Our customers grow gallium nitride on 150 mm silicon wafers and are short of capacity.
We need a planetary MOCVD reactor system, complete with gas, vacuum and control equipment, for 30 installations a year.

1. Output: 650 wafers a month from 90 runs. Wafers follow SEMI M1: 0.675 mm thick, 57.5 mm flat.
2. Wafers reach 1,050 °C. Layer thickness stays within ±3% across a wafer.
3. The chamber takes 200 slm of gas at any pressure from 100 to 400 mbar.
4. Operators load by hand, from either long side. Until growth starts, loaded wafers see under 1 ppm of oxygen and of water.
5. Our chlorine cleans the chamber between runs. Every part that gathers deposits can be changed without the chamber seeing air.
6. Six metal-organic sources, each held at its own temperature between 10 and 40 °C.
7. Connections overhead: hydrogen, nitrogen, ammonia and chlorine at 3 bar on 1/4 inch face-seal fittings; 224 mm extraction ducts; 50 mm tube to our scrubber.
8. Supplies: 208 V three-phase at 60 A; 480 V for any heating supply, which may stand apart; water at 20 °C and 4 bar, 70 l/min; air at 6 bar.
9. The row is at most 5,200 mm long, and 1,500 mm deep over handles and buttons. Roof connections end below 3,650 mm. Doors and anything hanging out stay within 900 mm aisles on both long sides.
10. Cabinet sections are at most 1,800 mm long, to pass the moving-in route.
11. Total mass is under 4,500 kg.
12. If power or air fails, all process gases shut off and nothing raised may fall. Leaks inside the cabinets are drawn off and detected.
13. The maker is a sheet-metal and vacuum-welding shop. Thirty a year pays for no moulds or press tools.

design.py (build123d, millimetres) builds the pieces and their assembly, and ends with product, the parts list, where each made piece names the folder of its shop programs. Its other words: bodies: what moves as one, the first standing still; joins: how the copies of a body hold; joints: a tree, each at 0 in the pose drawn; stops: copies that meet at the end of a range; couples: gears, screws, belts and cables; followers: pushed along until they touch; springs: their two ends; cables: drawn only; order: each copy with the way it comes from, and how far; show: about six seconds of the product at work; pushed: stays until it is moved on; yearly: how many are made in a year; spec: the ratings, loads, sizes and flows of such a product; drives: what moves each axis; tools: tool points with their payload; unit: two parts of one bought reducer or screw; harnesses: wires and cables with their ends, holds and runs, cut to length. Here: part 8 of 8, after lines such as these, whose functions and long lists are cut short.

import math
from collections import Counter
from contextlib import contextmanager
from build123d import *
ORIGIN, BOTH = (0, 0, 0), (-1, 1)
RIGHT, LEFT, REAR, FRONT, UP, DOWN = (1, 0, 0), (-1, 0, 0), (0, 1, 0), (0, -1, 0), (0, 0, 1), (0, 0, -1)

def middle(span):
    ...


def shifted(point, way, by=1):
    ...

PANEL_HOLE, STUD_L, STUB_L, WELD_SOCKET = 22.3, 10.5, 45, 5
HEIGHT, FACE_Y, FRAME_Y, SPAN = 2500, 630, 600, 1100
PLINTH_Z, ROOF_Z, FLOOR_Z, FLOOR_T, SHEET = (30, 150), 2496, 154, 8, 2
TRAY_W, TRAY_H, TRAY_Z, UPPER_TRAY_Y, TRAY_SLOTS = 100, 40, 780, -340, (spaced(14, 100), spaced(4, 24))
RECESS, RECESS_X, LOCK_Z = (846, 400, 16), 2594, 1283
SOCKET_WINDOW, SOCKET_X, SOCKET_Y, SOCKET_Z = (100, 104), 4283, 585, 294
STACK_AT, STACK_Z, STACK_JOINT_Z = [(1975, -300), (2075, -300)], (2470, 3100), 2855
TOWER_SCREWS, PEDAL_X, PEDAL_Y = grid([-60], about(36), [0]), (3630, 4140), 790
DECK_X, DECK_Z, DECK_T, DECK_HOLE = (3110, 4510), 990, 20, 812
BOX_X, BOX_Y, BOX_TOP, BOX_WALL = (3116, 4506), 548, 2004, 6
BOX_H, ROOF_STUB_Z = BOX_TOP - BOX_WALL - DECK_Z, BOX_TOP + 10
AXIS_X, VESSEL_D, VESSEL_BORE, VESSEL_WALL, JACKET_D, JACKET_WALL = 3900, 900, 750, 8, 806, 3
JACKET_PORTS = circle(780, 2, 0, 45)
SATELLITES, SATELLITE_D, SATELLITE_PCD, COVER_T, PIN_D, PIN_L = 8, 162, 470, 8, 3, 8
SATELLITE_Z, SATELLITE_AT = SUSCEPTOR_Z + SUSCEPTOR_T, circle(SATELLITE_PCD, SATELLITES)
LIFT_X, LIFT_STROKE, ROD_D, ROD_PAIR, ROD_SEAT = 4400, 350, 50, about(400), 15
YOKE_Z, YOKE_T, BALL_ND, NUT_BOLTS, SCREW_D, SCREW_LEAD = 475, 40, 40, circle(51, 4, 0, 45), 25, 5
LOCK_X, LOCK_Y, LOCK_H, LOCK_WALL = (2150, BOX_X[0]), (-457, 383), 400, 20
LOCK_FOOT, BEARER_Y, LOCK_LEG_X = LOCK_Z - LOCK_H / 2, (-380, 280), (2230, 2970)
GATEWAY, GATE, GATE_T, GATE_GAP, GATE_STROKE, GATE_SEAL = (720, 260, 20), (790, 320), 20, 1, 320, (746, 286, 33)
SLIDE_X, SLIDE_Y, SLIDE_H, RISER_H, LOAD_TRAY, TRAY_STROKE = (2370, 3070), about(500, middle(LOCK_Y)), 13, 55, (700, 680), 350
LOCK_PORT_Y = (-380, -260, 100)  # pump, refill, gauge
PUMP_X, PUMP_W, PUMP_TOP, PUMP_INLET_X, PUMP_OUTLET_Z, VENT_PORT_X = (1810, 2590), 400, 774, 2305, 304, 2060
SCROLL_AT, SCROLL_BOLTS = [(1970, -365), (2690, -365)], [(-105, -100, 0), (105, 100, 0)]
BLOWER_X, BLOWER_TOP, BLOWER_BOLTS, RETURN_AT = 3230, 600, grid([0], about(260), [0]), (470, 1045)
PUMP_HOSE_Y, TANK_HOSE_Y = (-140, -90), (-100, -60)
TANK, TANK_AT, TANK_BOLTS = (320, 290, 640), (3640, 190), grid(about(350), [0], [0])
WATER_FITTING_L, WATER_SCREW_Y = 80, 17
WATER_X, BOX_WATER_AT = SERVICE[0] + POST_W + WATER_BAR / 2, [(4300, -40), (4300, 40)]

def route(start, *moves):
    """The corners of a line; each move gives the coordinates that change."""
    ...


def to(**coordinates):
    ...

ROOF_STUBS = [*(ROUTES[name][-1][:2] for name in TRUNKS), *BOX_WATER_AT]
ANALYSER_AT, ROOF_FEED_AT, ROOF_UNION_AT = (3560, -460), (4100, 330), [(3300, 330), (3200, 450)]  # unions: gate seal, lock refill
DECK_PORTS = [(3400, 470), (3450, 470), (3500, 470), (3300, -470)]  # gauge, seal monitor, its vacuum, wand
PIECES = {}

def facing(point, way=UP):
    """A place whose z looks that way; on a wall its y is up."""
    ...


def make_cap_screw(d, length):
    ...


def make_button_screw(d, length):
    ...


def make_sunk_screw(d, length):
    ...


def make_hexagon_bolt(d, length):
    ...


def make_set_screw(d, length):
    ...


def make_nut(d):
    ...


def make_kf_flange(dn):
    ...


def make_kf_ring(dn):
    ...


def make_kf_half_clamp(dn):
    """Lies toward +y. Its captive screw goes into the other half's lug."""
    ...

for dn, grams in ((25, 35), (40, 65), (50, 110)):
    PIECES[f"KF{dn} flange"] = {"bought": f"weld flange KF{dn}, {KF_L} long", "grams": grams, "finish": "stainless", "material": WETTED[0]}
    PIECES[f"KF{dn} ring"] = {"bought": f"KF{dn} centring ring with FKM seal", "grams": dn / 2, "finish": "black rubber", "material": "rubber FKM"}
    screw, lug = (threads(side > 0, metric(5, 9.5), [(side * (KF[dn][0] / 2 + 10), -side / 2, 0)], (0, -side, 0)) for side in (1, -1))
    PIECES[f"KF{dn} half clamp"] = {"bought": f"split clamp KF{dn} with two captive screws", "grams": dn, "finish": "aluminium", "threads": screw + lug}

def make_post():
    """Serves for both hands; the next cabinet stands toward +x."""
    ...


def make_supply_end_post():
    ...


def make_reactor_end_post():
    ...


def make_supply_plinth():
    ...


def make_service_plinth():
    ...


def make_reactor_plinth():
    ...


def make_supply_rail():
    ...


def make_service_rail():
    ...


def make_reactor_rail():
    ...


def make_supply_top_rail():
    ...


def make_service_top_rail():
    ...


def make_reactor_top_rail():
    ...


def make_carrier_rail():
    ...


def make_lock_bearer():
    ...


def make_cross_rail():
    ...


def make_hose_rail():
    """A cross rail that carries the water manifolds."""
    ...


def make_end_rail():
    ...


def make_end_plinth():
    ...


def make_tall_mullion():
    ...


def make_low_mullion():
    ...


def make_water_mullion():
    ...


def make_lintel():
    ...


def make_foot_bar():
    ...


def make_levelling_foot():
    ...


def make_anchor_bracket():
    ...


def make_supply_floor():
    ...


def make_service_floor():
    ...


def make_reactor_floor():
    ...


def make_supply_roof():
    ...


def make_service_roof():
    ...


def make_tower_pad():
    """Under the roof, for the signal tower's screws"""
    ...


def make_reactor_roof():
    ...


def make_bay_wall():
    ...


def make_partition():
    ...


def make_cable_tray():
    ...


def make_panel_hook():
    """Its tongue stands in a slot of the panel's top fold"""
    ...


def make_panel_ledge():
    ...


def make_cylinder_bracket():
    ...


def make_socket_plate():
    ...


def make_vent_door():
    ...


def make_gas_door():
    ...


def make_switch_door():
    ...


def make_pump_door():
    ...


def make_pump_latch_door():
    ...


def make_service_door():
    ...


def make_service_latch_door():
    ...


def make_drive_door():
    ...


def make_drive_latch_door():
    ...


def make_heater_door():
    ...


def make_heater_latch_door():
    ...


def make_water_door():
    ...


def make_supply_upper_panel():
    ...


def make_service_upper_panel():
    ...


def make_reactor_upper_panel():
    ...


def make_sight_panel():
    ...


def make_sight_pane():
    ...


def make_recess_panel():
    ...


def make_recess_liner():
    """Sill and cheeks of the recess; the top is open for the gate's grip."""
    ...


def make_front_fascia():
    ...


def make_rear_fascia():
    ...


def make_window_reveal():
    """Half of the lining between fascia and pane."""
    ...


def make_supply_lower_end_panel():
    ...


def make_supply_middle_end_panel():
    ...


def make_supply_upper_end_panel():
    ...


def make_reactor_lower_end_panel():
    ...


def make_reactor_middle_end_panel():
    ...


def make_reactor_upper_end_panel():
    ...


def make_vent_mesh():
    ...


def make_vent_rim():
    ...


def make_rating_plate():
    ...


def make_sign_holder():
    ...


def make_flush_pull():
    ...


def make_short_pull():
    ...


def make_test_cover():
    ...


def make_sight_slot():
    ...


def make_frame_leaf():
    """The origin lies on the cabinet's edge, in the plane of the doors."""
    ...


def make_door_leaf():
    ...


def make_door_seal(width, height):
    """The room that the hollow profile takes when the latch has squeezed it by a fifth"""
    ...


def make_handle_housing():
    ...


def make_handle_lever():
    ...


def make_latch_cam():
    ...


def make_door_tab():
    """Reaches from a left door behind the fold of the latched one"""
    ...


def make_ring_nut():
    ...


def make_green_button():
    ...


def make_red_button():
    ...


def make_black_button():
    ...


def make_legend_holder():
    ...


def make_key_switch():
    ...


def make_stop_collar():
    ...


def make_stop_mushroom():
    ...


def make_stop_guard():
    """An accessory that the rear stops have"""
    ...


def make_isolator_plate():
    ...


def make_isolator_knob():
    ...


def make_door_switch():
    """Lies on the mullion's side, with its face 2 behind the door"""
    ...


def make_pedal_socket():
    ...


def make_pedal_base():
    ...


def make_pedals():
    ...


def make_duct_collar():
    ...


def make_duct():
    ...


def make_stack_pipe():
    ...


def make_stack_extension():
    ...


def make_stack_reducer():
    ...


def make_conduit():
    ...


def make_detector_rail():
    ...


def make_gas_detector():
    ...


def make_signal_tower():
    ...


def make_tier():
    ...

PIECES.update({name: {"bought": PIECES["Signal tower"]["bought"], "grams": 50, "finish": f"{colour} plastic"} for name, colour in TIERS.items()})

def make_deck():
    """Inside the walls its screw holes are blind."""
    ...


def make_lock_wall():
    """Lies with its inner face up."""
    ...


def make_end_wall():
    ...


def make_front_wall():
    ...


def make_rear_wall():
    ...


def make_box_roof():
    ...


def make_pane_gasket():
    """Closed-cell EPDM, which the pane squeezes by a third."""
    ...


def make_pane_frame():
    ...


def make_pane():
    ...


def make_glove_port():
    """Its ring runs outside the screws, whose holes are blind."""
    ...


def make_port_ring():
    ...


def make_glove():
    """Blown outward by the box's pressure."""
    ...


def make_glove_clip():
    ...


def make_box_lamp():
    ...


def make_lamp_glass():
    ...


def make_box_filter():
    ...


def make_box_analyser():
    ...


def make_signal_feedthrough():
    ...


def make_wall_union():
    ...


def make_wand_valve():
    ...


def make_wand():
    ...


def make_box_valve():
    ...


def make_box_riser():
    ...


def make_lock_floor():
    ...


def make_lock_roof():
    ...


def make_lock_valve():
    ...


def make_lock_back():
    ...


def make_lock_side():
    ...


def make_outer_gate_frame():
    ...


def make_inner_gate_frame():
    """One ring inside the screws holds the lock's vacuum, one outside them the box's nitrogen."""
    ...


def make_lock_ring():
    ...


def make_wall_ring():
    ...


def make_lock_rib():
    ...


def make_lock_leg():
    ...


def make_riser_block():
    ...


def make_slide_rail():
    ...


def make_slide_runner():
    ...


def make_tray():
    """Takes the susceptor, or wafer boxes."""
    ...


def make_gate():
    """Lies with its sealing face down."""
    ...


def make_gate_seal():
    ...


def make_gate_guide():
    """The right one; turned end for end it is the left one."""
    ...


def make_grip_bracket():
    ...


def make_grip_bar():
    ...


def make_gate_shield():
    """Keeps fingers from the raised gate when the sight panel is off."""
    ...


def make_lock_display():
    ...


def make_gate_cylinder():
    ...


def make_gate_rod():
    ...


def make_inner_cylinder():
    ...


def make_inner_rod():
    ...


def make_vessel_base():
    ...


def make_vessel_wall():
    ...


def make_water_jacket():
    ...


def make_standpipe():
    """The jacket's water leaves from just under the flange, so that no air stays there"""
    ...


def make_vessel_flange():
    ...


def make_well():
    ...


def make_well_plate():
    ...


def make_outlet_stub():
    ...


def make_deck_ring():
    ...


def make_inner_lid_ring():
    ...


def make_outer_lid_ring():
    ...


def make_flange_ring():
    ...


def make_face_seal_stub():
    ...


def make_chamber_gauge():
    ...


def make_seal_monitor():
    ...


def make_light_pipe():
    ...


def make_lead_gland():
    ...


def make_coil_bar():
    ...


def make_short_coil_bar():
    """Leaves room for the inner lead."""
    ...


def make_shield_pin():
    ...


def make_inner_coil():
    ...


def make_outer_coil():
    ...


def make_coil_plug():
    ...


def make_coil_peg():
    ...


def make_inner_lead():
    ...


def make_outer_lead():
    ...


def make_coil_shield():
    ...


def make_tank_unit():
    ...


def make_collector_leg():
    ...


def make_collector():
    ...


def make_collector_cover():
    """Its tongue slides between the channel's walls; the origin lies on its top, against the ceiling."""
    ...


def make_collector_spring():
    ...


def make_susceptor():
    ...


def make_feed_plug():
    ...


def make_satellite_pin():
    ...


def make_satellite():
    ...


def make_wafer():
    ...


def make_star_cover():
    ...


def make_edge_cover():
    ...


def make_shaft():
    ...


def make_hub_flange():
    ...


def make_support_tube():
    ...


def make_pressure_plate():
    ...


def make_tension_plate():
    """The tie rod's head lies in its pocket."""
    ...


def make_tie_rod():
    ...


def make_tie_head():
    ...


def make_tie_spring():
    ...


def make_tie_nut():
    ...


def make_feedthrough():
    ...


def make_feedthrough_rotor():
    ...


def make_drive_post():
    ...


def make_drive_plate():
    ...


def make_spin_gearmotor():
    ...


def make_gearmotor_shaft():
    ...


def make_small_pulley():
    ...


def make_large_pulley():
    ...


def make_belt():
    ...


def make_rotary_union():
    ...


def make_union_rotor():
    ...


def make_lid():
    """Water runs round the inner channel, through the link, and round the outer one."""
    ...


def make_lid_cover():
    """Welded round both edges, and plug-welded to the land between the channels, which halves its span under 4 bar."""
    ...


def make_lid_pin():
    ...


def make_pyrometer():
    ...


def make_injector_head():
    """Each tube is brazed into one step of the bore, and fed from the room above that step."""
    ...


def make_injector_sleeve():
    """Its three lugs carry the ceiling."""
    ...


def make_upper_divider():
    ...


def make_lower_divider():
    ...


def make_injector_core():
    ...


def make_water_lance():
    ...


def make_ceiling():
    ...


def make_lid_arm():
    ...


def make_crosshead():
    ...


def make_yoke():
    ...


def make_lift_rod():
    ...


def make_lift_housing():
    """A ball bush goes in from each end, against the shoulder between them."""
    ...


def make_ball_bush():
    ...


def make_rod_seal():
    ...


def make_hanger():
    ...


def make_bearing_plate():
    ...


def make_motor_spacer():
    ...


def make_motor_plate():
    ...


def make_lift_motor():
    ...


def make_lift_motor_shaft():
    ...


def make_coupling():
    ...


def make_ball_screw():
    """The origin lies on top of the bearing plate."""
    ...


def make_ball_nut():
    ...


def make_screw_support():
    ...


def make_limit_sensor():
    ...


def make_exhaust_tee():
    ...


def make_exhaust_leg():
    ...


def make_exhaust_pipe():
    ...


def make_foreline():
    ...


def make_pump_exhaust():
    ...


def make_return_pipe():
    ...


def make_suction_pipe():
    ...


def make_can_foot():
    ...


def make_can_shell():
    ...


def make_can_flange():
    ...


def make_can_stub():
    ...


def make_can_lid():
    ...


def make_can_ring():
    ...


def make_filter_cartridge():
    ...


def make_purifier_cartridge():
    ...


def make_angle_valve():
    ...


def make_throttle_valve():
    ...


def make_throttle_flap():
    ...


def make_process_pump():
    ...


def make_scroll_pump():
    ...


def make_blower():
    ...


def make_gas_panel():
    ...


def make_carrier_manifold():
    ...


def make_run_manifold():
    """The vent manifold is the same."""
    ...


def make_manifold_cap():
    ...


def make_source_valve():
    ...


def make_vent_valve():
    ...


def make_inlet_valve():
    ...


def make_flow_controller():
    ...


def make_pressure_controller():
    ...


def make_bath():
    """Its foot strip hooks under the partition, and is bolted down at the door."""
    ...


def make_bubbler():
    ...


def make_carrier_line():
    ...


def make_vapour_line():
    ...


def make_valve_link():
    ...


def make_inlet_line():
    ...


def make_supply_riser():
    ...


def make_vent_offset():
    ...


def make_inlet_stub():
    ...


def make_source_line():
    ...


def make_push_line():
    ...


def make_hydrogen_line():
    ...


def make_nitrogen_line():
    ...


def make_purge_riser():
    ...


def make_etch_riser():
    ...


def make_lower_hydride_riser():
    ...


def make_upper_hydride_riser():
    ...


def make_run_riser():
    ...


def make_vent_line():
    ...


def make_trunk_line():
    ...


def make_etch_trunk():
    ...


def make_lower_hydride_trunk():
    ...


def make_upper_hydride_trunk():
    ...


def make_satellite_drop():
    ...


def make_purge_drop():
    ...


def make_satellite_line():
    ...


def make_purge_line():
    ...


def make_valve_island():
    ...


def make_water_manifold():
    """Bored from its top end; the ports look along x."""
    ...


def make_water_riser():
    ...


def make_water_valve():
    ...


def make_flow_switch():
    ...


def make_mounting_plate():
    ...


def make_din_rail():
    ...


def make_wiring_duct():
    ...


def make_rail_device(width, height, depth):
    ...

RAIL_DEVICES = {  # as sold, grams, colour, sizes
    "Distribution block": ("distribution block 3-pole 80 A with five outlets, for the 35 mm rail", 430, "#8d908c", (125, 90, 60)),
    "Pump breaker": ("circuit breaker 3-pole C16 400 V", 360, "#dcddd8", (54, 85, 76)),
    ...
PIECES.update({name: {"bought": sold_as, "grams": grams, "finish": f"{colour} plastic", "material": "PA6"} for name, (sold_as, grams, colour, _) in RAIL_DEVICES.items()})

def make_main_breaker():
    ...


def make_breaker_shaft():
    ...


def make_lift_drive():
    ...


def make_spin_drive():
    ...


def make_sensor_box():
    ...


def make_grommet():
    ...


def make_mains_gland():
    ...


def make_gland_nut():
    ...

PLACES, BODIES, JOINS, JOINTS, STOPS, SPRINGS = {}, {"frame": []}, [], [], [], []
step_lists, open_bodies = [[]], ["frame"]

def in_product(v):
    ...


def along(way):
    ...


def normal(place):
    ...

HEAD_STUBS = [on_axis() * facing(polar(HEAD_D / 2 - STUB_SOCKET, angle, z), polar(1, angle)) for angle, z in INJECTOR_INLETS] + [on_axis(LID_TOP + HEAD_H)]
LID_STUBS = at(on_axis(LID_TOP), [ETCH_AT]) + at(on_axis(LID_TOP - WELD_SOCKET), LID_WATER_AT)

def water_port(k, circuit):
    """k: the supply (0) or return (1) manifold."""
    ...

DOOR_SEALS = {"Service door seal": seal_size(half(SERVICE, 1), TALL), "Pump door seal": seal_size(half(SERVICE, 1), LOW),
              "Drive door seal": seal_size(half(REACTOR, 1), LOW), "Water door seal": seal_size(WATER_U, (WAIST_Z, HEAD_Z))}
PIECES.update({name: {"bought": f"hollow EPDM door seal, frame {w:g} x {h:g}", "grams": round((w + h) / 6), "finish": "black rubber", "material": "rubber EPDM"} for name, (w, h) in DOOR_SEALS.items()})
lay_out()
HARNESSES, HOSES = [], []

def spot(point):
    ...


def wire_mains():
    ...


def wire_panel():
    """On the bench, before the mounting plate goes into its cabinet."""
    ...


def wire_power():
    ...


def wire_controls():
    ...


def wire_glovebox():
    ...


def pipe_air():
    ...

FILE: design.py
def hose(d, finish, corners):
    """Lies on the frame; it is led into and out of each bend."""
    points, through = [Vector(corner) for corner in corners], []
    for k, (a, b) in enumerate(zip(points, points[1:])):
        way, bend = (b - a).normalized(), min(6 * d, (b - a).length / 2)
        for point in dict.fromkeys(map(spot, (a + way * bend * (k > 0), b - way * bend * (k < len(points) - 2)))):
            through.append(["frame", in_product(point), in_product(way)])
    HOSES.append({"d": d, "finish": finish, "through": through})


def lay_hoses():
    """Water, vacuum and lid hoses and the pedal cords, without their clips and end fittings"""
    def mouth(place, carrier="lid", way=-1):
        return [carrier, in_product(shifted(place.position, normal(place), STUB_L)), in_product(along(normal(place))(way))]

    jacket = [(AXIS_X + x, y) for x, y, _ in JACKET_PORTS[::-1]]
    for k, finish in enumerate(("#2459a8 rubber", "#a82a24 rubber")):
        y, z, x = -310 + 24 * k, 800, WATER_X + 210 + 24 * (1 - k)
        circuits = [(to(x=x - 50), to(y=PUMP_HOSE_Y[k] - 130), to(x=WATER_X + 20, y=PUMP_HOSE_Y[k], z=z + 30), to(z=PUMP_TOP - 120), to(x=PUMP_X[0])),
                    (to(x=x), to(y=y + 48), to(z=z), to(x=BLOWER_X + 120 - 24 * k), to(y=TANK_AT[1] + TANK_HOSE_Y[k], z=FLOOR_Z + TANK[2] - 80), to(x=TANK_AT[0] - TANK[0] / 2 - 25)),
                    (to(x=x + 50), to(y=y), to(z=z - 24 * k), to(x=jacket[k][0]), to(y=jacket[k][1], z=z + 20), to(z=DECK_Z + WELD_SOCKET - STUB_L)),
                    (to(x=x + 50), to(y=100 - 40 * k), to(z=2300), to(x=BOX_WATER_AT[1 - k][0], y=BOX_WATER_AT[1 - k][1]), to(z=ROOF_STUB_Z))]
        for circuit, moves in enumerate(circuits):
            hose(19, finish, route(shifted(water_port(k, circuit).position, RIGHT, WATER_FITTING_L), *moves))
    (lock_x, y), (box_x, _), port_z = *SCROLL_AT, FLOOR_Z + 310
    stack = to(x=STACK_AT[1][0] + 25), to(y=-335, z=TRAY_Z), to(x=STACK_AT[1][0] - 15, y=-320, z=1000), to(z=1700), to(y=-250, z=1850), to(z=2200), to(x=STACK_AT[1][0], y=STACK_AT[1][1], z=2350), to(z=STACK_Z[0])
    for d, corners in ((22, route((lock_x + 50, y, port_z), to(z=600), to(y=-425, z=TRAY_Z), to(z=1020), to(x=LOCK_X[0] - 200, y=LOCK_PORT_Y[0], z=LOCK_Z), to(x=LOCK_X[0] - 130))),
                       (16, route((lock_x + 140, y, port_z), to(z=660), *stack[1:])),
                       (16, route((box_x + 140, y, port_z), to(z=540), to(x=lock_x + 140))),
                       (12, route((LOCK_X[0] - 130, LOCK_PORT_Y[1], LOCK_Z), to(x=LOCK_X[0] - 170), to(y=ROOF_UNION_AT[1][1]), to(z=2130), to(x=ROOF_UNION_AT[1][0]), to(z=BOX_TOP + 8))),
                       (10, route((box_x + 50, y, port_z), to(z=760), to(x=DECK_PORTS[3][0]), to(y=DECK_PORTS[3][1], z=900), to(z=DECK_Z - DECK_T - 4))),
                       (10, route((DECK_PORTS[3][0] - 130, y, 760), to(y=DECK_PORTS[2][1]), to(x=DECK_PORTS[2][0]), to(z=DECK_Z - DECK_T - 4)))):
        hose(d, "grey rubber", corners)
    for (x, y), place in zip(ROOF_STUBS, (HEAD_STUBS[1], LID_STUBS[0], HEAD_STUBS[2], HEAD_STUBS[0], HEAD_STUBS[4], LID_STUBS[2])):
        HOSES.append({"d": 14, "finish": "stainless", "through": [mouth(facing((x, y, ROOF_STUB_Z), DOWN), "frame", 1), mouth(place)]})
    HOSES.append({"d": 14, "finish": "stainless", "through": [mouth(HEAD_STUBS[3], way=1), mouth(LID_STUBS[1])]})
    for side, x in zip(BOTH, PEDAL_X):
        hose(6, "black rubber", route((SOCKET_X, side * (SOCKET_Y + 8), SOCKET_Z), to(y=side * (FACE_Y + 60)), to(x=x + 400, y=side * (PEDAL_Y - 70), z=4), to(x=x + 260), to(x=x + 160, z=30)))


wire_mains()
wire_panel()
wire_power()
wire_controls()
wire_glovebox()
pipe_air()
lay_hoses()

def copies(name, piece):
    return [Rot(0, 0, 90) * place * piece for place in PLACES[name]]


if __name__ == "__main__":
    assembly = Compound(children=[
        *copies("Reactor plinth", make_reactor_plinth()),  # Reactor plinth
        *copies("Cross rail", make_cross_rail()),  # Cross rail
        *copies("Foot bar", make_foot_bar()),  # Foot bar
        *copies("Reactor floor", make_reactor_floor()),  # Reactor floor
        *copies("Post", make_post()),  # Post
        *copies("Reactor end post", make_reactor_end_post()),  # Reactor end post
        *copies("Reactor rail", make_reactor_rail()),  # Reactor rail
        *copies("Reactor top rail", make_reactor_top_rail()),  # Reactor top rail
        *copies("Low mullion", make_low_mullion()),  # Low mullion
        *copies("Cable tray", make_cable_tray()),  # Cable tray
        *copies("Socket plate", make_socket_plate()),  # Socket plate
        *copies("Panel hook", make_panel_hook()),  # Panel hook
        *copies("Panel ledge", make_panel_ledge()),  # Panel ledge
        *copies("End rail", make_end_rail()),  # End rail
        *copies("Button screw M6x10", make_button_screw(6, 10)),  # Button screw M6x10
        *copies("Levelling foot", make_levelling_foot()),  # Levelling foot
        *copies("Anchor bracket", make_anchor_bracket()),  # Anchor bracket
        *copies("Hexagon bolt M8x16", make_hexagon_bolt(8, 16)),  # Hexagon bolt M8x16
        *copies("Sensor box", make_sensor_box()),  # Sensor box
        *copies("Button screw M5x10", make_button_screw(5, 10)),  # Button screw M5x10
        *copies("Deck", make_deck()),  # Deck
        *copies("Lock wall", make_lock_wall()),  # Lock wall
        *copies("End wall", make_end_wall()),  # End wall
        *copies("Box filter", make_box_filter()),  # Box filter
        *copies("Front wall", make_front_wall()),  # Front wall
        *copies("Rear wall", make_rear_wall()),  # Rear wall
        *copies("Box roof", make_box_roof()),  # Box roof
        *copies("Face seal stub", make_face_seal_stub()),  # Face seal stub
        *copies("Cap screw M8x30", make_cap_screw(8, 30)),  # Cap screw M8x30
        *copies("Box lamp", make_box_lamp()),  # Box lamp
        *copies("Lamp glass", make_lamp_glass()),  # Lamp glass
        *copies("Box analyser", make_box_analyser()),  # Box analyser
        *copies("Signal feedthrough", make_signal_feedthrough()),  # Signal feedthrough
        *copies("Wall union", make_wall_union()),  # Wall union
        *copies("Box valve", make_box_valve()),  # Box valve
        *copies("Box riser", make_box_riser()),  # Box riser
        *copies("Deck ring", make_deck_ring()),  # Deck ring
        *copies("Vessel base", make_vessel_base()),  # Vessel base
        *copies("Standpipe", make_standpipe()),  # Standpipe
        *copies("Vessel wall", make_vessel_wall()),  # Vessel wall
        *copies("Water jacket", make_water_jacket()),  # Water jacket
        *copies("Vessel flange", make_vessel_flange()),  # Vessel flange
        *copies("Well", make_well()),  # Well
        *copies("Well plate", make_well_plate()),  # Well plate
        *copies("Outlet stub", make_outlet_stub()),  # Outlet stub
        *copies("KF40 flange", make_kf_flange(40)),  # KF40 flange
        *copies("Lead gland", make_lead_gland()),  # Lead gland
        *copies("Light pipe", make_light_pipe()),  # Light pipe
        *copies("Chamber gauge", make_chamber_gauge()),  # Chamber gauge
        *copies("Seal monitor", make_seal_monitor()),  # Seal monitor
        *copies("Coil bar", make_coil_bar()),  # Coil bar
        *copies("Cap screw M6x40", make_cap_screw(6, 40)),  # Cap screw M6x40
        *copies("Shield pin", make_shield_pin()),  # Shield pin
        *copies("Short coil bar", make_short_coil_bar()),  # Short coil bar
        *copies("Hexagon bolt M10x35", make_hexagon_bolt(10, 35)),  # Hexagon bolt M10x35
        *copies("Purge line", make_purge_line()),  # Purge line
        *copies("Tank unit", make_tank_unit()),  # Tank unit
        *copies("Hexagon bolt M8x12", make_hexagon_bolt(8, 12)),  # Hexagon bolt M8x12
        *copies("Inner coil", make_inner_coil()),  # Inner coil
        *copies("Outer coil", make_outer_coil()),  # Outer coil
        *copies("Coil plug", make_coil_plug()),  # Coil plug
        *copies("Inner lead", make_inner_lead()),  # Inner lead
        *copies("Outer lead", make_outer_lead()),  # Outer lead
        *copies("Coil peg", make_coil_peg()),  # Coil peg
        *copies("Coil shield", make_coil_shield()),  # Coil shield
        *copies("Collector leg", make_collector_leg()),  # Collector leg
        *copies("Collector", make_collector()),  # Collector
        *copies("Collector spring", make_collector_spring()),  # Collector spring
        *copies("Collector cover", make_collector_cover()),  # Collector cover
        *copies("Inner lid ring", make_inner_lid_ring()),  # Inner lid ring
        *copies("Outer lid ring", make_outer_lid_ring()),  # Outer lid ring
        *copies("Flange ring", make_flange_ring()),  # Flange ring
        *copies("Feedthrough", make_feedthrough()),  # Feedthrough
        *copies("Feedthrough rotor", make_feedthrough_rotor()),  # Feedthrough rotor
        *copies("Cap screw M8x25", make_cap_screw(8, 25)),  # Cap screw M8x25
        *copies("Shaft", make_shaft()),  # Shaft
        *copies("Hub flange", make_hub_flange()),  # Hub flange
        *copies("Set screw M6x16", make_set_screw(6, 16)),  # Set screw M6x16
        *copies("Large pulley", make_large_pulley()),  # Large pulley
        *copies("Set screw M6x8", make_set_screw(6, 8)),  # Set screw M6x8
        *copies("Support tube", make_support_tube()),  # Support tube
        *copies("Pressure plate", make_pressure_plate()),  # Pressure plate
        *copies("Susceptor", make_susceptor()),  # Susceptor
        *copies("Feed plug", make_feed_plug()),  # Feed plug
        *copies("Satellite pin", make_satellite_pin()),  # Satellite pin
        *copies("Tension plate", make_tension_plate()),  # Tension plate
        *copies("Tie rod", make_tie_rod()),  # Tie rod
        *copies("Tie head", make_tie_head()),  # Tie head
        *copies("Tie spring", make_tie_spring()),  # Tie spring
        *copies("Tie nut", make_tie_nut()),  # Tie nut
        *copies("Star cover", make_star_cover()),  # Star cover
        *copies("Edge cover", make_edge_cover()),  # Edge cover
        *copies("Satellite", make_satellite()),  # Satellite
        *copies("Wafer", make_wafer()),  # Wafer
        *copies("Drive post", make_drive_post()),  # Drive post
        *copies("Drive plate", make_drive_plate()),  # Drive plate
        *copies("Spin gearmotor", make_spin_gearmotor()),  # Spin gearmotor
        *copies("Gearmotor shaft", make_gearmotor_shaft()),  # Gearmotor shaft
        *copies("Cap screw M5x16", make_cap_screw(5, 16)),  # Cap screw M5x16
        *copies("Small pulley", make_small_pulley()),  # Small pulley
        *copies("Cap screw M10x30", make_cap_screw(10, 30)),  # Cap screw M10x30
        *copies("Belt", make_belt()),  # Belt
        *copies("Rotary union", make_rotary_union()),  # Rotary union
        *copies("Union rotor", make_union_rotor()),  # Union rotor
        *copies("Satellite line", make_satellite_line()),  # Satellite line
        *copies("KF40 ring", make_kf_ring(40)),  # KF40 ring
        *copies("Exhaust tee", make_exhaust_tee()),  # Exhaust tee
        *copies("Exhaust leg", make_exhaust_leg()),  # Exhaust leg
        *copies("Exhaust pipe", make_exhaust_pipe()),  # Exhaust pipe
        *copies("KF40 half clamp", make_kf_half_clamp(40)),  # KF40 half clamp
        *copies("Blower", make_blower()),  # Blower
        *copies("Suction pipe", make_suction_pipe()),  # Suction pipe
        *copies("Hanger", make_hanger()),  # Hanger
        *copies("Limit sensor", make_limit_sensor()),  # Limit sensor
        *copies("Bearing plate", make_bearing_plate()),  # Bearing plate
        *copies("Screw support", make_screw_support()),  # Screw support
        *copies("Ball screw", make_ball_screw()),  # Ball screw
        *copies("Ball nut", make_ball_nut()),  # Ball nut
        *copies("Button screw M6x25", make_button_screw(6, 25)),  # Button screw M6x25
        *copies("Yoke", make_yoke()),  # Yoke
        *copies("Cap screw M6x50", make_cap_screw(6, 50)),  # Cap screw M6x50
        *copies("Coupling", make_coupling()),  # Coupling
        *copies("Motor spacer", make_motor_spacer()),  # Motor spacer
        *copies("Motor plate", make_motor_plate()),  # Motor plate
        *copies("Cap screw M8x90", make_cap_screw(8, 90)),  # Cap screw M8x90
        *copies("Lift motor", make_lift_motor()),  # Lift motor
        *copies("Lift motor shaft", make_lift_motor_shaft()),  # Lift motor shaft
        *copies("Cap screw M6x16", make_cap_screw(6, 16)),  # Cap screw M6x16
        *copies("Cap screw M10x35", make_cap_screw(10, 35)),  # Cap screw M10x35
        *copies("Lift housing", make_lift_housing()),  # Lift housing
        *copies("Ball bush", make_ball_bush()),  # Ball bush
        *copies("Rod seal", make_rod_seal()),  # Rod seal
        *copies("Lift rod", make_lift_rod()),  # Lift rod
        *copies("Cap screw M16x50", make_cap_screw(16, 50)),  # Cap screw M16x50
        *copies("Lid", make_lid()),  # Lid
        *copies("Lid cover", make_lid_cover()),  # Lid cover
        *copies("Lid pin", make_lid_pin()),  # Lid pin
        *copies("Injector head", make_injector_head()),  # Injector head
        *copies("Injector sleeve", make_injector_sleeve()),  # Injector sleeve
        *copies("Upper divider", make_upper_divider()),  # Upper divider
        *copies("Lower divider", make_lower_divider()),  # Lower divider
        *copies("Injector core", make_injector_core()),  # Injector core
        *copies("Water lance", make_water_lance()),  # Water lance
        *copies("Ceiling", make_ceiling()),  # Ceiling
        *copies("Crosshead", make_crosshead()),  # Crosshead
        *copies("Lid arm", make_lid_arm()),  # Lid arm
        *copies("Cap screw M12x80", make_cap_screw(12, 80)),  # Cap screw M12x80
        *copies("Pyrometer", make_pyrometer()),  # Pyrometer
        *copies("Cap screw M16x70", make_cap_screw(16, 70)),  # Cap screw M16x70
        *copies("Wand valve", make_wand_valve()),  # Wand valve
        *copies("Wand", make_wand()),  # Wand
        *copies("Service plinth", make_service_plinth()),  # Service plinth
        *copies("Service floor", make_service_floor()),  # Service floor
        *copies("Service rail", make_service_rail()),  # Service rail
        *copies("Service top rail", make_service_top_rail()),  # Service top rail
        *copies("Water mullion", make_water_mullion()),  # Water mullion
        *copies("Lintel", make_lintel()),  # Lintel
        *copies("Gate shield", make_gate_shield()),  # Gate shield
        *copies("Cylinder bracket", make_cylinder_bracket()),  # Cylinder bracket
        *copies("Tall mullion", make_tall_mullion()),  # Tall mullion
        *copies("Hose rail", make_hose_rail()),  # Hose rail
        *copies("Lock bearer", make_lock_bearer()),  # Lock bearer
        *copies("Can foot", make_can_foot()),  # Can foot
        *copies("Can shell", make_can_shell()),  # Can shell
        *copies("Can flange", make_can_flange()),  # Can flange
        *copies("Can stub", make_can_stub()),  # Can stub
        *copies("Filter cartridge", make_filter_cartridge()),  # Filter cartridge
        *copies("Can ring", make_can_ring()),  # Can ring
        *copies("Can lid", make_can_lid()),  # Can lid
        *copies("Purifier cartridge", make_purifier_cartridge()),  # Purifier cartridge
        *copies("Angle valve", make_angle_valve()),  # Angle valve
        *copies("Throttle valve", make_throttle_valve()),  # Throttle valve
        *copies("Throttle flap", make_throttle_flap()),  # Throttle flap
        *copies("Process pump", make_process_pump()),  # Process pump
        *copies("Foreline", make_foreline()),  # Foreline
        *copies("Scroll pump", make_scroll_pump()),  # Scroll pump
        *copies("Cap screw M10x20", make_cap_screw(10, 20)),  # Cap screw M10x20
        *copies("Nut M10", make_nut(10)),  # Nut M10
        *copies("Lock floor", make_lock_floor()),  # Lock floor
        *copies("Riser block", make_riser_block()),  # Riser block
        *copies("Outer gate frame", make_outer_gate_frame()),  # Outer gate frame
        *copies("Lock back", make_lock_back()),  # Lock back
        *copies("Lock side", make_lock_side()),  # Lock side
        *copies("Inner gate frame", make_inner_gate_frame()),  # Inner gate frame
        *copies("Lock roof", make_lock_roof()),  # Lock roof
        *copies("Lock rib", make_lock_rib()),  # Lock rib
        *copies("Lock leg", make_lock_leg()),  # Lock leg
        *copies("Slide rail", make_slide_rail()),  # Slide rail
        *copies("Slide runner", make_slide_runner()),  # Slide runner
        *copies("Sunk screw M5x16", make_sunk_screw(5, 16)),  # Sunk screw M5x16
        *copies("Tray", make_tray()),  # Tray
        *copies("Button screw M5x8", make_button_screw(5, 8)),  # Button screw M5x8
        *copies("Gate", make_gate()),  # Gate
        *copies("Grip bracket", make_grip_bracket()),  # Grip bracket
        *copies("Grip bar", make_grip_bar()),  # Grip bar
        *copies("Gate seal", make_gate_seal()),  # Gate seal
        *copies("Gate guide", make_gate_guide()),  # Gate guide
        *copies("Cap screw M8x40", make_cap_screw(8, 40)),  # Cap screw M8x40
        *copies("Lock valve", make_lock_valve()),  # Lock valve
        *copies("Lock ring", make_lock_ring()),  # Lock ring
        *copies("Wall ring", make_wall_ring()),  # Wall ring
        *copies("Cap screw M8x45", make_cap_screw(8, 45)),  # Cap screw M8x45
        *copies("Gate cylinder", make_gate_cylinder()),  # Gate cylinder
        *copies("Gate rod", make_gate_rod()),  # Gate rod
        *copies("Inner cylinder", make_inner_cylinder()),  # Inner cylinder
        *copies("Inner rod", make_inner_rod()),  # Inner rod
        *copies("Lock display", make_lock_display()),  # Lock display
        *copies("Ring nut", make_ring_nut()),  # Ring nut
        *copies("Return pipe", make_return_pipe()),  # Return pipe
        *copies("KF25 ring", make_kf_ring(25)),  # KF25 ring
        *copies("Pump exhaust", make_pump_exhaust()),  # Pump exhaust
        *copies("KF25 flange", make_kf_flange(25)),  # KF25 flange
        *copies("KF25 half clamp", make_kf_half_clamp(25)),  # KF25 half clamp
        *copies("Vent line", make_vent_line()),  # Vent line
        *copies("Satellite drop", make_satellite_drop()),  # Satellite drop
        *copies("Purge drop", make_purge_drop()),  # Purge drop
        *copies("Trunk line", make_trunk_line()),  # Trunk line
        *copies("Etch trunk", make_etch_trunk()),  # Etch trunk
        *copies("Lower hydride trunk", make_lower_hydride_trunk()),  # Lower hydride trunk
        *copies("Upper hydride trunk", make_upper_hydride_trunk()),  # Upper hydride trunk
        *copies("Water manifold", make_water_manifold()),  # Water manifold
        *copies("Water riser", make_water_riser()),  # Water riser
        *copies("Water valve", make_water_valve()),  # Water valve

        *copies("Cap screw M6x60", make_cap_screw(6, 60)),  # Cap screw M6x60
        *copies("Flow switch", make_flow_switch()),  # Flow switch
        *copies("Supply plinth", make_supply_plinth()),  # Supply plinth
        *copies("End plinth", make_end_plinth()),  # End plinth
        *copies("Supply floor", make_supply_floor()),  # Supply floor
        *copies("Supply end post", make_supply_end_post()),  # Supply end post
        *copies("Supply rail", make_supply_rail()),  # Supply rail
        *copies("Supply top rail", make_supply_top_rail()),  # Supply top rail
        *copies("Carrier rail", make_carrier_rail()),  # Carrier rail
        *copies("Bay wall", make_bay_wall()),  # Bay wall
        *copies("Partition", make_partition()),  # Partition
        *copies("Bath", make_bath()),  # Bath
        *copies("Bubbler", make_bubbler()),  # Bubbler
        *copies("Vent offset", make_vent_offset()),  # Vent offset
        *copies("Run riser", make_run_riser()),  # Run riser
        *copies("Gas panel", make_gas_panel()),  # Gas panel
        *copies("Carrier manifold", make_carrier_manifold()),  # Carrier manifold
        *copies("Cap screw M5x35", make_cap_screw(5, 35)),  # Cap screw M5x35
        *copies("Source valve", make_source_valve()),  # Source valve
        *copies("Run manifold", make_run_manifold()),  # Run manifold
        *copies("Vent valve", make_vent_valve()),  # Vent valve
        *copies("Flow controller", make_flow_controller()),  # Flow controller
        *copies("Pressure controller", make_pressure_controller()),  # Pressure controller
        *copies("Cap screw M4x8", make_cap_screw(4, 8)),  # Cap screw M4x8
        *copies("Carrier line", make_carrier_line()),  # Carrier line
        *copies("Vapour line", make_vapour_line()),  # Vapour line
        *copies("Valve link", make_valve_link()),  # Valve link
        *copies("Source line", make_source_line()),  # Source line
        *copies("Push line", make_push_line()),  # Push line
        *copies("Inlet valve", make_inlet_valve()),  # Inlet valve
        *copies("Inlet line", make_inlet_line()),  # Inlet line
        *copies("Supply riser", make_supply_riser()),  # Supply riser
        *copies("Valve island", make_valve_island()),  # Valve island
        *copies("Manifold cap", make_manifold_cap()),  # Manifold cap
        *copies("Upper hydride riser", make_upper_hydride_riser()),  # Upper hydride riser
        *copies("Lower hydride riser", make_lower_hydride_riser()),  # Lower hydride riser
        *copies("Etch riser", make_etch_riser()),  # Etch riser
        *copies("Purge riser", make_purge_riser()),  # Purge riser
        *copies("Nitrogen line", make_nitrogen_line()),  # Nitrogen line
        *copies("Hydrogen line", make_hydrogen_line()),  # Hydrogen line
        *copies("Grommet", make_grommet()),  # Grommet
        *copies("Mounting plate", make_mounting_plate()),  # Mounting plate
        *copies("Wiring duct", make_wiring_duct()),  # Wiring duct
        *copies("Button screw M5x6", make_button_screw(5, 6)),  # Button screw M5x6
        *copies("Din rail", make_din_rail()),  # Din rail
        *copies("Distribution block", make_rail_device(*RAIL_DEVICES["Distribution block"][3])),  # Distribution block
        *copies("Pump breaker", make_rail_device(*RAIL_DEVICES["Pump breaker"][3])),  # Pump breaker
        *copies("Branch breaker", make_rail_device(*RAIL_DEVICES["Branch breaker"][3])),  # Branch breaker
        *copies("Contactor", make_rail_device(*RAIL_DEVICES["Contactor"][3])),  # Contactor
        *copies("Terminal row", make_rail_device(*RAIL_DEVICES["Terminal row"][3])),  # Terminal row
        *copies("Signal module", make_rail_device(*RAIL_DEVICES["Signal module"][3])),  # Signal module
        *copies("Bus coupler", make_rail_device(*RAIL_DEVICES["Bus coupler"][3])),  # Bus coupler
        *copies("Controller", make_rail_device(*RAIL_DEVICES["Controller"][3])),  # Controller
        *copies("Safety relay", make_rail_device(*RAIL_DEVICES["Safety relay"][3])),  # Safety relay
        *copies("Power supply", make_rail_device(*RAIL_DEVICES["Power supply"][3])),  # Power supply
        *copies("Lift drive", make_lift_drive()),  # Lift drive
        *copies("Spin drive", make_spin_drive()),  # Spin drive
        *copies("Main breaker", make_main_breaker()),  # Main breaker
        *copies("Breaker shaft", make_breaker_shaft()),  # Breaker shaft
        *copies("Reactor roof", make_reactor_roof()),  # Reactor roof
        *copies("Duct collar", make_duct_collar()),  # Duct collar
        *copies("Tower pad", make_tower_pad()),  # Tower pad
        *copies("Duct", make_duct()),  # Duct
        *copies("Service roof", make_service_roof()),  # Service roof
        *copies("Stack pipe", make_stack_pipe()),  # Stack pipe
        *copies("Stack reducer", make_stack_reducer()),  # Stack reducer
        *copies("KF50 flange", make_kf_flange(50)),  # KF50 flange
        *copies("KF50 ring", make_kf_ring(50)),  # KF50 ring
        *copies("Stack extension", make_stack_extension()),  # Stack extension
        *copies("KF50 half clamp", make_kf_half_clamp(50)),  # KF50 half clamp
        *copies("Supply roof", make_supply_roof()),  # Supply roof
        *copies("Detector rail", make_detector_rail()),  # Detector rail
        *copies("Gas detector", make_gas_detector()),  # Gas detector
        *copies("Mains gland", make_mains_gland()),  # Mains gland
        *copies("Gland nut", make_gland_nut()),  # Gland nut
        *copies("Inlet stub", make_inlet_stub()),  # Inlet stub
        *copies("Conduit", make_conduit()),  # Conduit
        *copies("Pane gasket", make_pane_gasket()),  # Pane gasket
        *copies("Pane", make_pane()),  # Pane
        *copies("Port ring", make_port_ring()),  # Port ring
        *copies("Glove port", make_glove_port()),  # Glove port
        *copies("Button screw M5x20", make_button_screw(5, 20)),  # Button screw M5x20
        *copies("Glove", make_glove()),  # Glove
        *copies("Glove clip", make_glove_clip()),  # Glove clip
        *copies("Pane frame", make_pane_frame()),  # Pane frame
        *copies("Reactor upper panel", make_reactor_upper_panel()),  # Reactor upper panel
        *copies("Flush pull", make_flush_pull()),  # Flush pull
        *copies("Front fascia", make_front_fascia()),  # Front fascia
        *copies("Window reveal", make_window_reveal()),  # Window reveal
        *copies("Short pull", make_short_pull()),  # Short pull
        *copies("Stop collar", make_stop_collar()),  # Stop collar
        *copies("Stop mushroom", make_stop_mushroom()),  # Stop mushroom
        *copies("Green button", make_green_button()),  # Green button
        *copies("Black button", make_black_button()),  # Black button
        *copies("Service upper panel", make_service_upper_panel()),  # Service upper panel
        *copies("Sight panel", make_sight_panel()),  # Sight panel
        *copies("Sight pane", make_sight_pane()),  # Sight pane
        *copies("Recess panel", make_recess_panel()),  # Recess panel
        *copies("Recess liner", make_recess_liner()),  # Recess liner
        *copies("Supply upper panel", make_supply_upper_panel()),  # Supply upper panel
        *copies("Rear fascia", make_rear_fascia()),  # Rear fascia
        *copies("Stop guard", make_stop_guard()),  # Stop guard
        *copies("Door switch", make_door_switch()),  # Door switch
        *copies("Cap screw M5x25", make_cap_screw(5, 25)),  # Cap screw M5x25
        *copies("Water door", make_water_door()),  # Water door
        *copies("Water door seal", make_door_seal(*DOOR_SEALS["Water door seal"])),  # Water door seal
        *copies("Frame leaf", make_frame_leaf()),  # Frame leaf
        *copies("Door leaf", make_door_leaf()),  # Door leaf
        *copies("Test cover", make_test_cover()),  # Test cover
        *copies("Handle housing", make_handle_housing()),  # Handle housing
        *copies("Handle lever", make_handle_lever()),  # Handle lever
        *copies("Sight slot", make_sight_slot()),  # Sight slot
        *copies("Latch cam", make_latch_cam()),  # Latch cam
        *copies("Pump door", make_pump_door()),  # Pump door
        *copies("Door tab", make_door_tab()),  # Door tab
        *copies("Pump door seal", make_door_seal(*DOOR_SEALS["Pump door seal"])),  # Pump door seal
        *copies("Pump latch door", make_pump_latch_door()),  # Pump latch door
        *copies("Service door", make_service_door()),  # Service door
        *copies("Service door seal", make_door_seal(*DOOR_SEALS["Service door seal"])),  # Service door seal
        *copies("Service latch door", make_service_latch_door()),  # Service latch door
        *copies("Drive door", make_drive_door()),  # Drive door
        *copies("Drive door seal", make_door_seal(*DOOR_SEALS["Drive door seal"])),  # Drive door seal
        *copies("Drive latch door", make_drive_latch_door()),  # Drive latch door
        *copies("Heater door", make_heater_door()),  # Heater door
        *copies("Heater latch door", make_heater_latch_door()),  # Heater latch door
        *copies("Vent door", make_vent_door()),  # Vent door
        *copies("Vent mesh", make_vent_mesh()),  # Vent mesh
        *copies("Vent rim", make_vent_rim()),  # Vent rim
        *copies("Sign holder", make_sign_holder()),  # Sign holder
        *copies("Switch door", make_switch_door()),  # Switch door
        *copies("Rating plate", make_rating_plate()),  # Rating plate
        *copies("Legend holder", make_legend_holder()),  # Legend holder
        *copies("Red button", make_red_button()),  # Red button
        *copies("Key switch", make_key_switch()),  # Key switch
        *copies("Isolator plate", make_isolator_plate()),  # Isolator plate
        *copies("Isolator knob", make_isolator_knob()),  # Isolator knob
        *copies("Gas door", make_gas_door()),  # Gas door
        *copies("Supply lower end panel", make_supply_lower_end_panel()),  # Supply lower end panel
        *copies("Supply middle end panel", make_supply_middle_end_panel()),  # Supply middle end panel
        *copies("Supply upper end panel", make_supply_upper_end_panel()),  # Supply upper end panel
        *copies("Reactor lower end panel", make_reactor_lower_end_panel()),  # Reactor lower end panel
        *copies("Reactor middle end panel", make_reactor_middle_end_panel()),  # Reactor middle end panel
        *copies("Reactor upper end panel", make_reactor_upper_end_panel()),  # Reactor upper end panel
        *copies("Signal tower", make_signal_tower()),  # Signal tower
        *copies("Blue tier", make_tier()),  # Blue tier
        *copies("Green tier", make_tier()),  # Green tier
        *copies("Amber tier", make_tier()),  # Amber tier
        *copies("Red tier", make_tier()),  # Red tier
        *copies("Button screw M5x12", make_button_screw(5, 12)),  # Button screw M5x12
        *copies("Pedal socket", make_pedal_socket()),  # Pedal socket
        *copies("Pedal base", make_pedal_base()),  # Pedal base
        *copies("Pedals", make_pedals()),  # Pedals
    ])

product = {
    "name": "Planetary MOCVD reactor system, 8 x 150 mm",
    "yearly": 30,

    "pieces": PIECES,
    "bodies": BODIES,
    "joins": JOINS,
    "joints": JOINTS,
    "stops": STOPS,
    "springs": SPRINGS,
    "couples": [
        {"follows": "gearbox output", "drive": "susceptor", "between": ["Small pulley-1", "Large pulley-1"], "belt": "Belt-1"},
        {"follows": "lift screw", "drive": "lid", "ratio": -360 / SCREW_LEAD, "between": ["Ball screw-1", "Ball nut-1"], "unit": True},
    ],
    "followers": [{"joint": "breaker", "between": ["Breaker shaft-1", "Isolator knob-1"], "pushed": True}],
    "drives": [
        {"joint": "lid", "by": ["Lift motor-1", "Lift motor shaft-1"], "rated": 3600, "peak": 10800, "speed": 25, "brake": True},  # 3.2 N m on a lead of 5, at 90%; runs only while its button is held
        {"joint": "susceptor", "by": ["Spin gearmotor-1", "Gearmotor shaft-1"], "rated": 28, "peak": 83, "speed": 120, "brake": False},
        {"joint": "outer gate", "by": ["Gate cylinder-1", "Gate rod-1"], "rated": 490, "peak": 490, "speed": 100, "brake": True},
        {"joint": "inner gate", "by": ["Inner cylinder-1", "Inner rod-1"], "rated": 245, "peak": 245, "speed": 100, "brake": True},
        {"joint": "throttle", "by": ["Throttle valve-1", "Throttle flap-1"], "rated": 1, "peak": 2, "speed": 180, "brake": False},
    ],
    "tools": [
        {"on": "Susceptor-1", "at": in_product((AXIS_X + SATELLITE_PCD / 2, 0, SATELLITE_Z)), "payload_kg": 0.25},
        {"on": "Tray-1", "at": in_product((middle(SLIDE_X), middle(LOCK_Y), LOCK_FOOT + LOCK_WALL + RISER_H + SLIDE_H + SHEET)), "payload_kg": 15},
    ],
    # Supplies: 208 V three-phase at 50 A by the roof gland and the main breaker; 24 V at 20 A from the rail supply; air at 6 bar; cooling water.
    # The RF generator stands apart, and its cable plugs into the tank unit, which feeds the coil.
    # Loads, each behind its breaker and contactor: process pump (C16, 4x2.5); scroll pumps and blower (C10, 4x1.5); six baths (C10, 3x1.5);
    # lift motor with its brake and spin gearmotor, each on its servo drive (C10, 6x1 screened, encoder cable apart).
    # On 24 V: flow and pressure controllers, baths and detectors in bus chains; the valve island, whose air works the gas valves and gates;
    # three sensor boxes for the throttle, solenoid valves, gauges, switches, lamp and tower. Stops and door switches open the contactors by the safety relay.
    # Earth: from the terminal row to the mounting plate, to each frame, and in each mains cable.
    "cables": HOSES,
    "harnesses": HARNESSES,
    "order": step_lists[0],
    "show": [
        {"move": {"outer gate": GATE_STROKE}, "seconds": 0.8},
        {"move": {"outer gate": 0}, "seconds": 0.6},
        {"move": {"inner gate": GATE_STROKE, "lid": LIFT_STROKE}, "seconds": 1.4},
        {"move": {"tray": TRAY_STROKE}, "seconds": 0.7},
        {"move": {"susceptor": 360, "throttle": 60, **{f"satellite {k + 1}": 720 for k in range(SATELLITES)}}, "seconds": 2.5, "steady": True},
        {"move": {"tray": 0, "lid": 0}, "seconds": 1},
    ],
    "spec": {
        "grams": 3700000,
        "volts": 208, "watts": 15000, "wafer": 150, "mbar": 400, "range_c": [20, 1200], "rpm": 20, "bar": 4,
        "meets": ["H2", "NH3", "Cl2"],
        "vacuum": ["Vessel base-1", "Vessel wall-1", "Vessel flange-1", "Lid-1"],
        "wetted": ["Injector head-1", "Run manifold-2", "Susceptor-1", "Ceiling-1", "Collector-1", "Exhaust pipe-1"],
        "mates": [
            ["Satellite-1", "wafer pocket 150"], ["Wafer-1", "wafer 150"], ["KF40 flange-1", "KF40 flange"], ["KF25 flange-1", "KF25 flange"], ["KF50 flange-1", "KF50 flange"],
            ["Inlet stub-1", "face seal 1/4 female"], ["Face seal stub-1", "face seal 1/2 female"],
        ],
    },
}
